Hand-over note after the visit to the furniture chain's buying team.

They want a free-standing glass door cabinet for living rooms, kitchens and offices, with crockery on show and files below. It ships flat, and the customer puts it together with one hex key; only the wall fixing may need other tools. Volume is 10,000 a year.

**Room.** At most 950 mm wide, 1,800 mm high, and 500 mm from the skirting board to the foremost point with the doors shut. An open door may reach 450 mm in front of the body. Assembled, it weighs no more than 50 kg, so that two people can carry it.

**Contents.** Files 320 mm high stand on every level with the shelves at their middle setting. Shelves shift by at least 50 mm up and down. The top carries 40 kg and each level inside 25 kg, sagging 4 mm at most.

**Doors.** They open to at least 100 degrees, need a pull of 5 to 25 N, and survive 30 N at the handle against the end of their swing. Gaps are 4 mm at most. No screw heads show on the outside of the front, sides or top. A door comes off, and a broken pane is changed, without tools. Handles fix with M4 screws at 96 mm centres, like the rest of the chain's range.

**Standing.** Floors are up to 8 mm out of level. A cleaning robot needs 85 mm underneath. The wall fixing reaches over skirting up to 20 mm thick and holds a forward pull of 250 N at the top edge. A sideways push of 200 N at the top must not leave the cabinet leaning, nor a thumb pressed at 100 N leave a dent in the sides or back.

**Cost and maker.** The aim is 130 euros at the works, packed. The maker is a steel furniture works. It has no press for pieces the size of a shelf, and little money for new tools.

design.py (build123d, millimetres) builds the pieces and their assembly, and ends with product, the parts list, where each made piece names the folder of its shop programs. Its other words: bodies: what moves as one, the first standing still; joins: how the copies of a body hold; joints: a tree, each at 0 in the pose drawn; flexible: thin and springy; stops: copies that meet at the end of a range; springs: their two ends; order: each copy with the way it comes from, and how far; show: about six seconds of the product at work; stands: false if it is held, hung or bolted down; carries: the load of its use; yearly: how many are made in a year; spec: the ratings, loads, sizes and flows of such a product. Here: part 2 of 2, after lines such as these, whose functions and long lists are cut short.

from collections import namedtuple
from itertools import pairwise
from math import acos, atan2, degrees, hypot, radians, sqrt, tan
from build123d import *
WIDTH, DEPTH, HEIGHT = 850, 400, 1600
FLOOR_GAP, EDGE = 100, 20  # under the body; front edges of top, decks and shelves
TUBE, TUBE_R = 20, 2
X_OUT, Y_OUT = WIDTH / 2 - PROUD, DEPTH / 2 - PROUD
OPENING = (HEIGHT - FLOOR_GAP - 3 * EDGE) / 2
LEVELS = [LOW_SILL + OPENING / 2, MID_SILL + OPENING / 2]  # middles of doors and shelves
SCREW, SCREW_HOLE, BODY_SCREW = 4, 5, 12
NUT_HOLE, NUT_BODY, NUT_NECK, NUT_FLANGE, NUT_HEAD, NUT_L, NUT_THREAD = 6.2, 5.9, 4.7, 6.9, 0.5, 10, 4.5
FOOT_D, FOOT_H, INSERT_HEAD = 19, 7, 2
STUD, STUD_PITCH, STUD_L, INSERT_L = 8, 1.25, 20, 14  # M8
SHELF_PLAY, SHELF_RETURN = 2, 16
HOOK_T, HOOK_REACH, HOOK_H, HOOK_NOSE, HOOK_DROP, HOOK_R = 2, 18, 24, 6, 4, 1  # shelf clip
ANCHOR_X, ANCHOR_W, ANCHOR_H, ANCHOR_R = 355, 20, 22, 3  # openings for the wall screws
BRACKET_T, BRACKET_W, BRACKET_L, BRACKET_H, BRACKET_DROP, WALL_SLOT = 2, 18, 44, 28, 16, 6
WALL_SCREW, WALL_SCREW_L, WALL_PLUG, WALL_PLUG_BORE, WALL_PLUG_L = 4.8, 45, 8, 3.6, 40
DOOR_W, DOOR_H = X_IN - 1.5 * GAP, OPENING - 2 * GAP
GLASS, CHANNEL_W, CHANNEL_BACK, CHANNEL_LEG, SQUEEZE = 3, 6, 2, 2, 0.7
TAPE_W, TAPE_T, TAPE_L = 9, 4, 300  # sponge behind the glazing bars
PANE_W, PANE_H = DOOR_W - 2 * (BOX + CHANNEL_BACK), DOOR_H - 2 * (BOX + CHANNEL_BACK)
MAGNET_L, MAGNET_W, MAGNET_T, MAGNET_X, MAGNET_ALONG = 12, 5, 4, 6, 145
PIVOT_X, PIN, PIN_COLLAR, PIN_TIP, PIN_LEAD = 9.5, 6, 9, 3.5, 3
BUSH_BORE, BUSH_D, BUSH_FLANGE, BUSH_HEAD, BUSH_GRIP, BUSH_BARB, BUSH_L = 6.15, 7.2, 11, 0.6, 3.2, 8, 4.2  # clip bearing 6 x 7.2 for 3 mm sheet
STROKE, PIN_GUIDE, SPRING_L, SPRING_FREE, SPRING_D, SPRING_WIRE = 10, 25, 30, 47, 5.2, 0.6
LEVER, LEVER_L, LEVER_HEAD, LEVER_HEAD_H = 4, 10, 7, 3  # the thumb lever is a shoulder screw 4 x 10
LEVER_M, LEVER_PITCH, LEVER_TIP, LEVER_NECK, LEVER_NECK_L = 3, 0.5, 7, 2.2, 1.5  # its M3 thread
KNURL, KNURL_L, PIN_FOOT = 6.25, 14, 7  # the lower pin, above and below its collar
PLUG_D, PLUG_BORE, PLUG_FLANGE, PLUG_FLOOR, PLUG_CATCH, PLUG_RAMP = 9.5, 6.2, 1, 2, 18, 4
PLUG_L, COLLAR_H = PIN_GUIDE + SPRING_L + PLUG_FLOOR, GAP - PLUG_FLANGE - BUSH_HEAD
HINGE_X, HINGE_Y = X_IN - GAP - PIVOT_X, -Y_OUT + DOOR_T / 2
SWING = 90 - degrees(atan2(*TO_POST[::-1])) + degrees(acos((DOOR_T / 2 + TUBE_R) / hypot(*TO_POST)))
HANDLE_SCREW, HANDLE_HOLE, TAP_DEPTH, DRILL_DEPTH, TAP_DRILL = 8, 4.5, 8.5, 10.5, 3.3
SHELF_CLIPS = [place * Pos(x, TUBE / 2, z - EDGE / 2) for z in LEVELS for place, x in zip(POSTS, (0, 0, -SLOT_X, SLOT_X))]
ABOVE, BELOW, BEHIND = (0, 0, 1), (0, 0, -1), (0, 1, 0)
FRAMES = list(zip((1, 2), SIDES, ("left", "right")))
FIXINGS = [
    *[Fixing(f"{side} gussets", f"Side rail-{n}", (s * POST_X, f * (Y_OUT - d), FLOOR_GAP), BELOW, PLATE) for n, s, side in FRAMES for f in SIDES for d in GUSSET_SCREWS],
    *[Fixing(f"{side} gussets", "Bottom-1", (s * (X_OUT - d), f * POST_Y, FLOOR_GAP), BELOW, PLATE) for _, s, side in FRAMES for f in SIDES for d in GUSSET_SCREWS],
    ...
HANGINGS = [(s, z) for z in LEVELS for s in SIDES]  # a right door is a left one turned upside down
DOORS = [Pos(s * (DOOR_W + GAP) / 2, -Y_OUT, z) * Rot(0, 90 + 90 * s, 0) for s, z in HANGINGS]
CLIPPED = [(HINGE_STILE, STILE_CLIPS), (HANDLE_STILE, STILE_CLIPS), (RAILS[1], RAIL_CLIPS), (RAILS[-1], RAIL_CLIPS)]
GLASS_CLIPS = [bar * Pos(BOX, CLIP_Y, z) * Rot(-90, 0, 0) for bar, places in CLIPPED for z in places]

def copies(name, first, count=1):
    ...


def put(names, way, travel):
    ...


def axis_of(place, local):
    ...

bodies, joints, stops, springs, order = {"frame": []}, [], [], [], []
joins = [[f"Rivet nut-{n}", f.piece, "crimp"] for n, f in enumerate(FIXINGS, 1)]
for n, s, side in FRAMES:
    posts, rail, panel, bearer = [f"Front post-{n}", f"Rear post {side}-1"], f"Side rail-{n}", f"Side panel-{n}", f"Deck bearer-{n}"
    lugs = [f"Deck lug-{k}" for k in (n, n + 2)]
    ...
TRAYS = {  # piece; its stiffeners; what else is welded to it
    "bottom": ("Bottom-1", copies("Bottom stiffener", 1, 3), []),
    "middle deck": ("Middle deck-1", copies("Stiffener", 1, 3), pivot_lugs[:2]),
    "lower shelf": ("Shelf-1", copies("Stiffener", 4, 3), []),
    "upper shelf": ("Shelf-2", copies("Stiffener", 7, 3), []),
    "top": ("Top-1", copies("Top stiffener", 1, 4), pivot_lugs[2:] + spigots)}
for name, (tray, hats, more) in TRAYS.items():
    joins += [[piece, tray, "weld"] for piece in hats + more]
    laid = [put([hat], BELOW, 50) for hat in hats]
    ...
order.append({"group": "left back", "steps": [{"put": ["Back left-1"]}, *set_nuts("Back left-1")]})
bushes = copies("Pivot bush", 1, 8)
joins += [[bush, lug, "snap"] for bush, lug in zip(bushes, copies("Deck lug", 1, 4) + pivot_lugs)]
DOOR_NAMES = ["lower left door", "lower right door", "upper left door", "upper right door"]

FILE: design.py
for n, (name, door, (s, z)) in enumerate(zip(DOOR_NAMES, DOORS, HANGINGS), 1):
    hinge, free, rail_a, rail_b, cross, pane, channel, handle, pin, spring, lever, lower = (f"{piece}-{n}" for piece in (
        "Hinge stile", "Handle stile", "Door rail A", "Door rail B", "Cross bar", "Pane", "Glazing channel", "Handle",
        "Sprung pin", "Pin spring", "Pin lever", "Lower pin"))
    uprights, holders, magnets, screws, plugs = (copies(piece, 2 * n - 1, 2) for piece in ("Upright bar", "Magnet holder", "Magnet", "Handle screw", "Pivot plug"))
    clips = copies("Glass clip", (n - 1) * len(GLASS_CLIPS) + 1, len(GLASS_CLIPS))
    tapes = copies("Bar tape", 3 * n - 2, 3)
    members, loose = [hinge, free, rail_a, rail_b], iter(clips)
    clips_on = [[next(loose) for _ in places] for _, places in CLIPPED]
    bodies[name] = [*members, cross, *uprights, *tapes, pane, channel, *clips, *holders, *magnets, handle, *screws, *plugs, spring, lower]
    bodies[f"pin {n}"] = [pin, lever]
    joins += [[a, b, "weld"] for a in (hinge, free) for b in (rail_a, rail_b, cross)]
    joins += [[bar, b, "weld"] for bar, rail in zip(uprights, (rail_b, rail_a)) for b in (rail, cross)]
    joins += [[tape, bar, "glue"] for tape, bar in zip(tapes, (cross, *uprights))]
    joins += [[clip, member, "snap"] for member, lot in zip(members, clips_on) for clip in lot]
    joins += [[holder, rail, "snap"] for holder, rail in zip(holders, (rail_a, rail_b))]
    joins += [[magnet, rail, "magnet"] for magnet, rail in zip(magnets, (rail_a, rail_b))]
    joins += [[plug, hinge, "snap"] for plug in plugs] + [[lower, plugs[0], "press"]]
    x, head = s * HINGE_X, z + DOOR_H / 2 + PLUG_FLANGE
    lintel = "Middle deck-1" if n < 3 else "Top-1"
    joints += [{"name": name, "type": "hinge", "on": "frame", "moves": name, "at": [x, HINGE_Y, z], "axis": [0, 0, s], "range": [0, round(SWING, 1)],
                "holds_by": [magnets[s > 0], lintel]},
               {"name": f"pin {n}", "type": "slide", "on": name, "moves": f"pin {n}", "at": [x, HINGE_Y, head], "axis": [0, 0, -1], "range": [0, STROKE]}]
    # The swing ends where the stile's three-ply seam meets the post; the lugs take the pins' side load.
    stops += [{"joint": name, "at": 0, "between": [holders[s > 0], lintel]},
              {"joint": name, "at": round(SWING, 1), "between": [hinge, f"Front post-{1 + (s > 0)}"]},
              {"joint": f"pin {n}", "at": 0, "between": [lever, plugs[1]]}, {"joint": f"pin {n}", "at": STROKE, "between": [lever, plugs[1]]}]
    springs.append({"copy": spring, "from": [name, [x, HINGE_Y, head - PIN_GUIDE - SPRING_L]], "to": [f"pin {n}", [x, HINGE_Y, head - PIN_GUIDE]]})
    order += [
        {"group": f"pivot {n}", "steps": [{"put": plugs[1:]}, put([spring], ABOVE, PLUG_L), put([pin], ABOVE, PLUG_L)]},
        {"group": f"heel {n}", "steps": [{"put": plugs[:1]}, put([lower], BELOW, 20)]},
        {"group": f"glass {n}", "steps": [{"put": [pane]}, {"put": [channel], "in_place": "wound"}]},
        {"group": name, "steps": [
            {"put": [hinge]}, put([rail_a, rail_b, cross], (-s, 0, 0), 30), put([free], (-s, 0, 0), 30), put(uprights, BEHIND, 20), put(tapes, BEHIND, 20),
            put([f"@glass {n}"], BEHIND, 20), *[put(lot, axis_of(door * bar, (1, 0, 0)), 8) for lot, (bar, _) in zip(clips_on, CLIPPED)],
            put(magnets, BEHIND, 10), put(holders, BEHIND, 10), put([f"@pivot {n}"], ABOVE, PLUG_L + 5), put([lever], BEHIND, 20),
            put([f"@heel {n}"], BELOW, PLUG_L + 5), put([handle], (0, -1, 0), 20), put(screws, BEHIND, 15)]}]


def drive(lot, *moves, clear=BODY_SCREW + 3):
    """The steps that put in one lot of body screws; moves lead on outward from where they stand clear."""
    ways = dict.fromkeys(f.way for f in FIXINGS if f.lot == lot)
    return [{"put": [f"Body screw-{n}" for n, f in enumerate(FIXINGS, 1) if (f.lot, f.way) == (lot, way)],
             "path": [[clear * v for v in way], *moves]} for way in ways]


def through_front(name, x, *moves):
    """The step for a small piece at x that is brought in between the front posts."""
    return {"put": [name], "path": [*moves, [-x / 4, 0, 0], [0, -DEPTH, 0]]}


joins += [[f"Shelf clip-{n + 1}", leg, "rests"] for n, leg in enumerate(2 * ["Front post-1", "Front post-2", "Rear post left-1", "Rear post right-1"])]
joins += [[f"Shelf-{n // 4 + 1}", f"Shelf clip-{n + 1}", "rests"] for n in range(len(SHELF_CLIPS))]
TILT, REARWARD = 2, [0, 60, 0]  # of a door as it is set on its lower pin; out of the back's recess
order += [
    {"put": ["@left side"]}, put(["@bottom"], (1, 0, 0), 30), put(copies("Gusset", 1, 2), BELOW, 110), *drive("left gussets"),
    put(["@middle deck"], (1, 0, 0), 30), *drive("left"),
    put(["@right side"], (1, 0, 0), 30), *drive("right"), put(copies("Gusset", 3, 2), BELOW, 110), *drive("right gussets"),
    put(["@left back"], BEHIND, 30), put(["Back right-1"], BEHIND, 30), *drive("back", REARWARD), put(["@top"], ABOVE, 50),
    *[through_front(f"Body screw-{n}", f.seat[0], [20 * v for v in f.way]) for n, f in enumerate(FIXINGS, 1) if f.lot == "posts"],
    *drive("top", REARWARD), put(copies("Wall bracket", 1, 2), BEHIND, BRACKET_L), *drive("brackets", REARWARD, clear=BRACKET_H + BODY_SCREW),
    put(copies("Wall plug", 1, 2), BEHIND, 10),
    *[through_front(f"Wall screw-{n}", s * ANCHOR_X, [0, -2 * WALL_SCREW_L, 0], [0, 0, -30]) for n, s, _ in FRAMES],
    *[through_front(f"Shelf clip-{n}", clip.position.X, [0, 0, HOOK_DROP + 1], axis_of(clip, (0, 10, 0))) for n, clip in enumerate(SHELF_CLIPS, 1)],
    *[{"put": [f"@{name} shelf"], "turn": {"at": [SHELF_PLAY - X_OUT, 0, z + EDGE / 2], "axis": [0, -1, 0], "angle": 20},
       "path": [[TUBE, 0, 0], [0, -DEPTH, 0]]} for name, z in zip(("lower", "upper"), LEVELS)],
    *[{"put": lot, "path": [[0, 0, way * 2 * BUSH_L], [0, -30, 0]]} for lot, way in ((bushes[:4], 1), (bushes[4:], -1))],
    *[{"put": [f"@{name}"], "turn": {"at": [0, HINGE_Y - PIN_COLLAR / 2, z - OPENING / 2 - BUSH_GRIP / 2], "axis": [1, 0, 0], "angle": TILT},
       "path": [[0, -(PIN_FOOT + 1) * tan(radians(TILT)), PIN_FOOT + 1], [0, -50, 0]]} for name, (_, z) in zip(DOOR_NAMES, HANGINGS)],
]


def made(material, finish, *names):
    return {name: {"folder": name.lower().replace(" ", "_"), "material": material, "finish": finish} for name in names}


BLACK = "#38383b paint"
product = {
    "name": "Glass door cabinet",
    "yearly": 10000,
    "pieces": {
        **made("mild steel S235", BLACK, "Front post", "Rear post left", "Rear post right", "Side rail", "Pivot lug", "Deck lug", "Top spigot",
               "Gusset", "Wall bracket"),
        **made("steel DC01", BLACK, "Side panel", "Deck bearer", "Bottom", "Middle deck", "Top", "Shelf", "Stiffener", "Bottom stiffener", "Top stiffener",
               "Back left", "Back right", "Hinge stile", "Handle stile", "Door rail A", "Door rail B", "Cross bar", "Upright bar"),
        **made("mild steel S235", "zinc steel", "Shelf clip"),
        **made("zinc", "#262628 paint", "Handle"),
        **made("acetal (POM)", "black plastic", "Pivot plug", "Magnet holder"),
        **made("PA6", "black plastic", "Glass clip"),
        **made("cold-heading steel C10C", "zinc steel", "Sprung pin", "Lower pin"),
        **made("spring steel", "steel", "Pin spring"),
        "Pane": {"bought": f"toughened glass {PANE_W:g} x {PANE_H:g} x {GLASS}, edges ground", "material": "glass", "finish": "clear", "grams": 1830},
        "Glazing channel": {"bought": "EPDM sponge U-channel 6 x 7 for 3 mm glass, 2.1 m", "material": "foam", "finish": "black rubber", "grams": 35},
        "Bar tape": {"bought": f"self-adhesive EPDM sponge tape {TAPE_W} x {TAPE_T}, {TAPE_L} long", "material": "foam", "finish": "black rubber", "grams": 1.5},
        "Magnet": {"bought": f"neodymium block magnet {MAGNET_L} x {MAGNET_W} x {MAGNET_T}, N35", "material": "neodymium", "finish": "nickel", "grams": 1.8},
        "Levelling foot": {"bought": "screw-in furniture glide M8 x 20, base 19 x 7, 100 kg", "material": "zinc steel", "finish": "black plastic", "grams": 12,
                           "threads": [{"male": True, "d": STUD, "pitch": STUD_PITCH, "from": [0, 0, FOOT_H], "to": [0, 0, FOOT_H + STUD_L]}]},
        "Tube insert": {"bought": "threaded tube insert M8 for tube 20 x 20 x 1", "material": "PA6", "finish": "black plastic", "grams": 6,
                        "threads": [{"male": False, "d": STUD, "pitch": STUD_PITCH, "from": [0, 0, -INSERT_HEAD], "to": [0, 0, INSERT_L]}]},
        "Rivet nut": {"bought": "blind rivet nut M4, reduced head, sheet 0.5-3, steel", "material": "zinc steel", "finish": "zinc steel", "grams": 1.1,
                      "threads": [{"male": False, "d": SCREW, "pitch": 0.7, "from": [0, 0, NUT_THREAD - NUT_L], "to": [0, 0, -NUT_L]}]},
        "Body screw": {"bought": f"ISO7380 M4x{BODY_SCREW}", "finish": "blackened steel"},
        "Handle screw": {"bought": f"ISO7380 M4x{HANDLE_SCREW}", "finish": "blackened steel"},

        "Pin lever": {"bought": f"shoulder screw {LEVER} x {LEVER_L}, M{LEVER_M}, 12.9", "material": "alloy steel 12.9", "finish": "blackened steel", "grams": 2.1,
                      "threads": [{"male": True, "d": LEVER_M, "pitch": LEVER_PITCH, "from": [0, 0, -LEVER_NECK_L], "to": [0, 0, -LEVER_TIP]}]},
        "Pivot bush": {"bought": f"slit clip bearing {PIN} x {BUSH_D} for 3 mm sheet, flange {BUSH_FLANGE}, nylon", "material": "PA6", "finish": "black plastic", "grams": 0.1,
                       "flexible": True},
        "Wall screw": {"bought": f"TAPPING {WALL_SCREW}x{WALL_SCREW_L}", "finish": "zinc steel"},
        "Wall plug": {"bought": f"nylon wall plug {WALL_PLUG} x {WALL_PLUG_L}", "material": "PA6", "finish": "grey plastic", "grams": 1.3},
    },
    "bodies": bodies, "joins": joins, "joints": joints, "stops": stops, "springs": springs, "order": order,
    "show": [{"move": {name: 105 for name in DOOR_NAMES[2:]}, "seconds": 1.5}, {"move": {name: 105 for name in DOOR_NAMES[:2]}, "seconds": 1.5},
             {"move": {name: 0 for name in DOOR_NAMES[2:]}, "seconds": 1.5}, {"move": {name: 0 for name in DOOR_NAMES[:2]}, "seconds": 1.5}],
    "carries": [{"on": [tray], "newtons": 440 if name == "top" else 295} for name, (tray, *_) in TRAYS.items()],
    # It stands on its feet and must also be anchored: with four doors open it tips at 8 degrees without the wall.
    "stands": True,
    "spec": {"size": [WIDTH, None, HEIGHT], "grams": 45000},  # handles and wall screws stand out beyond the 400 mm depth
}
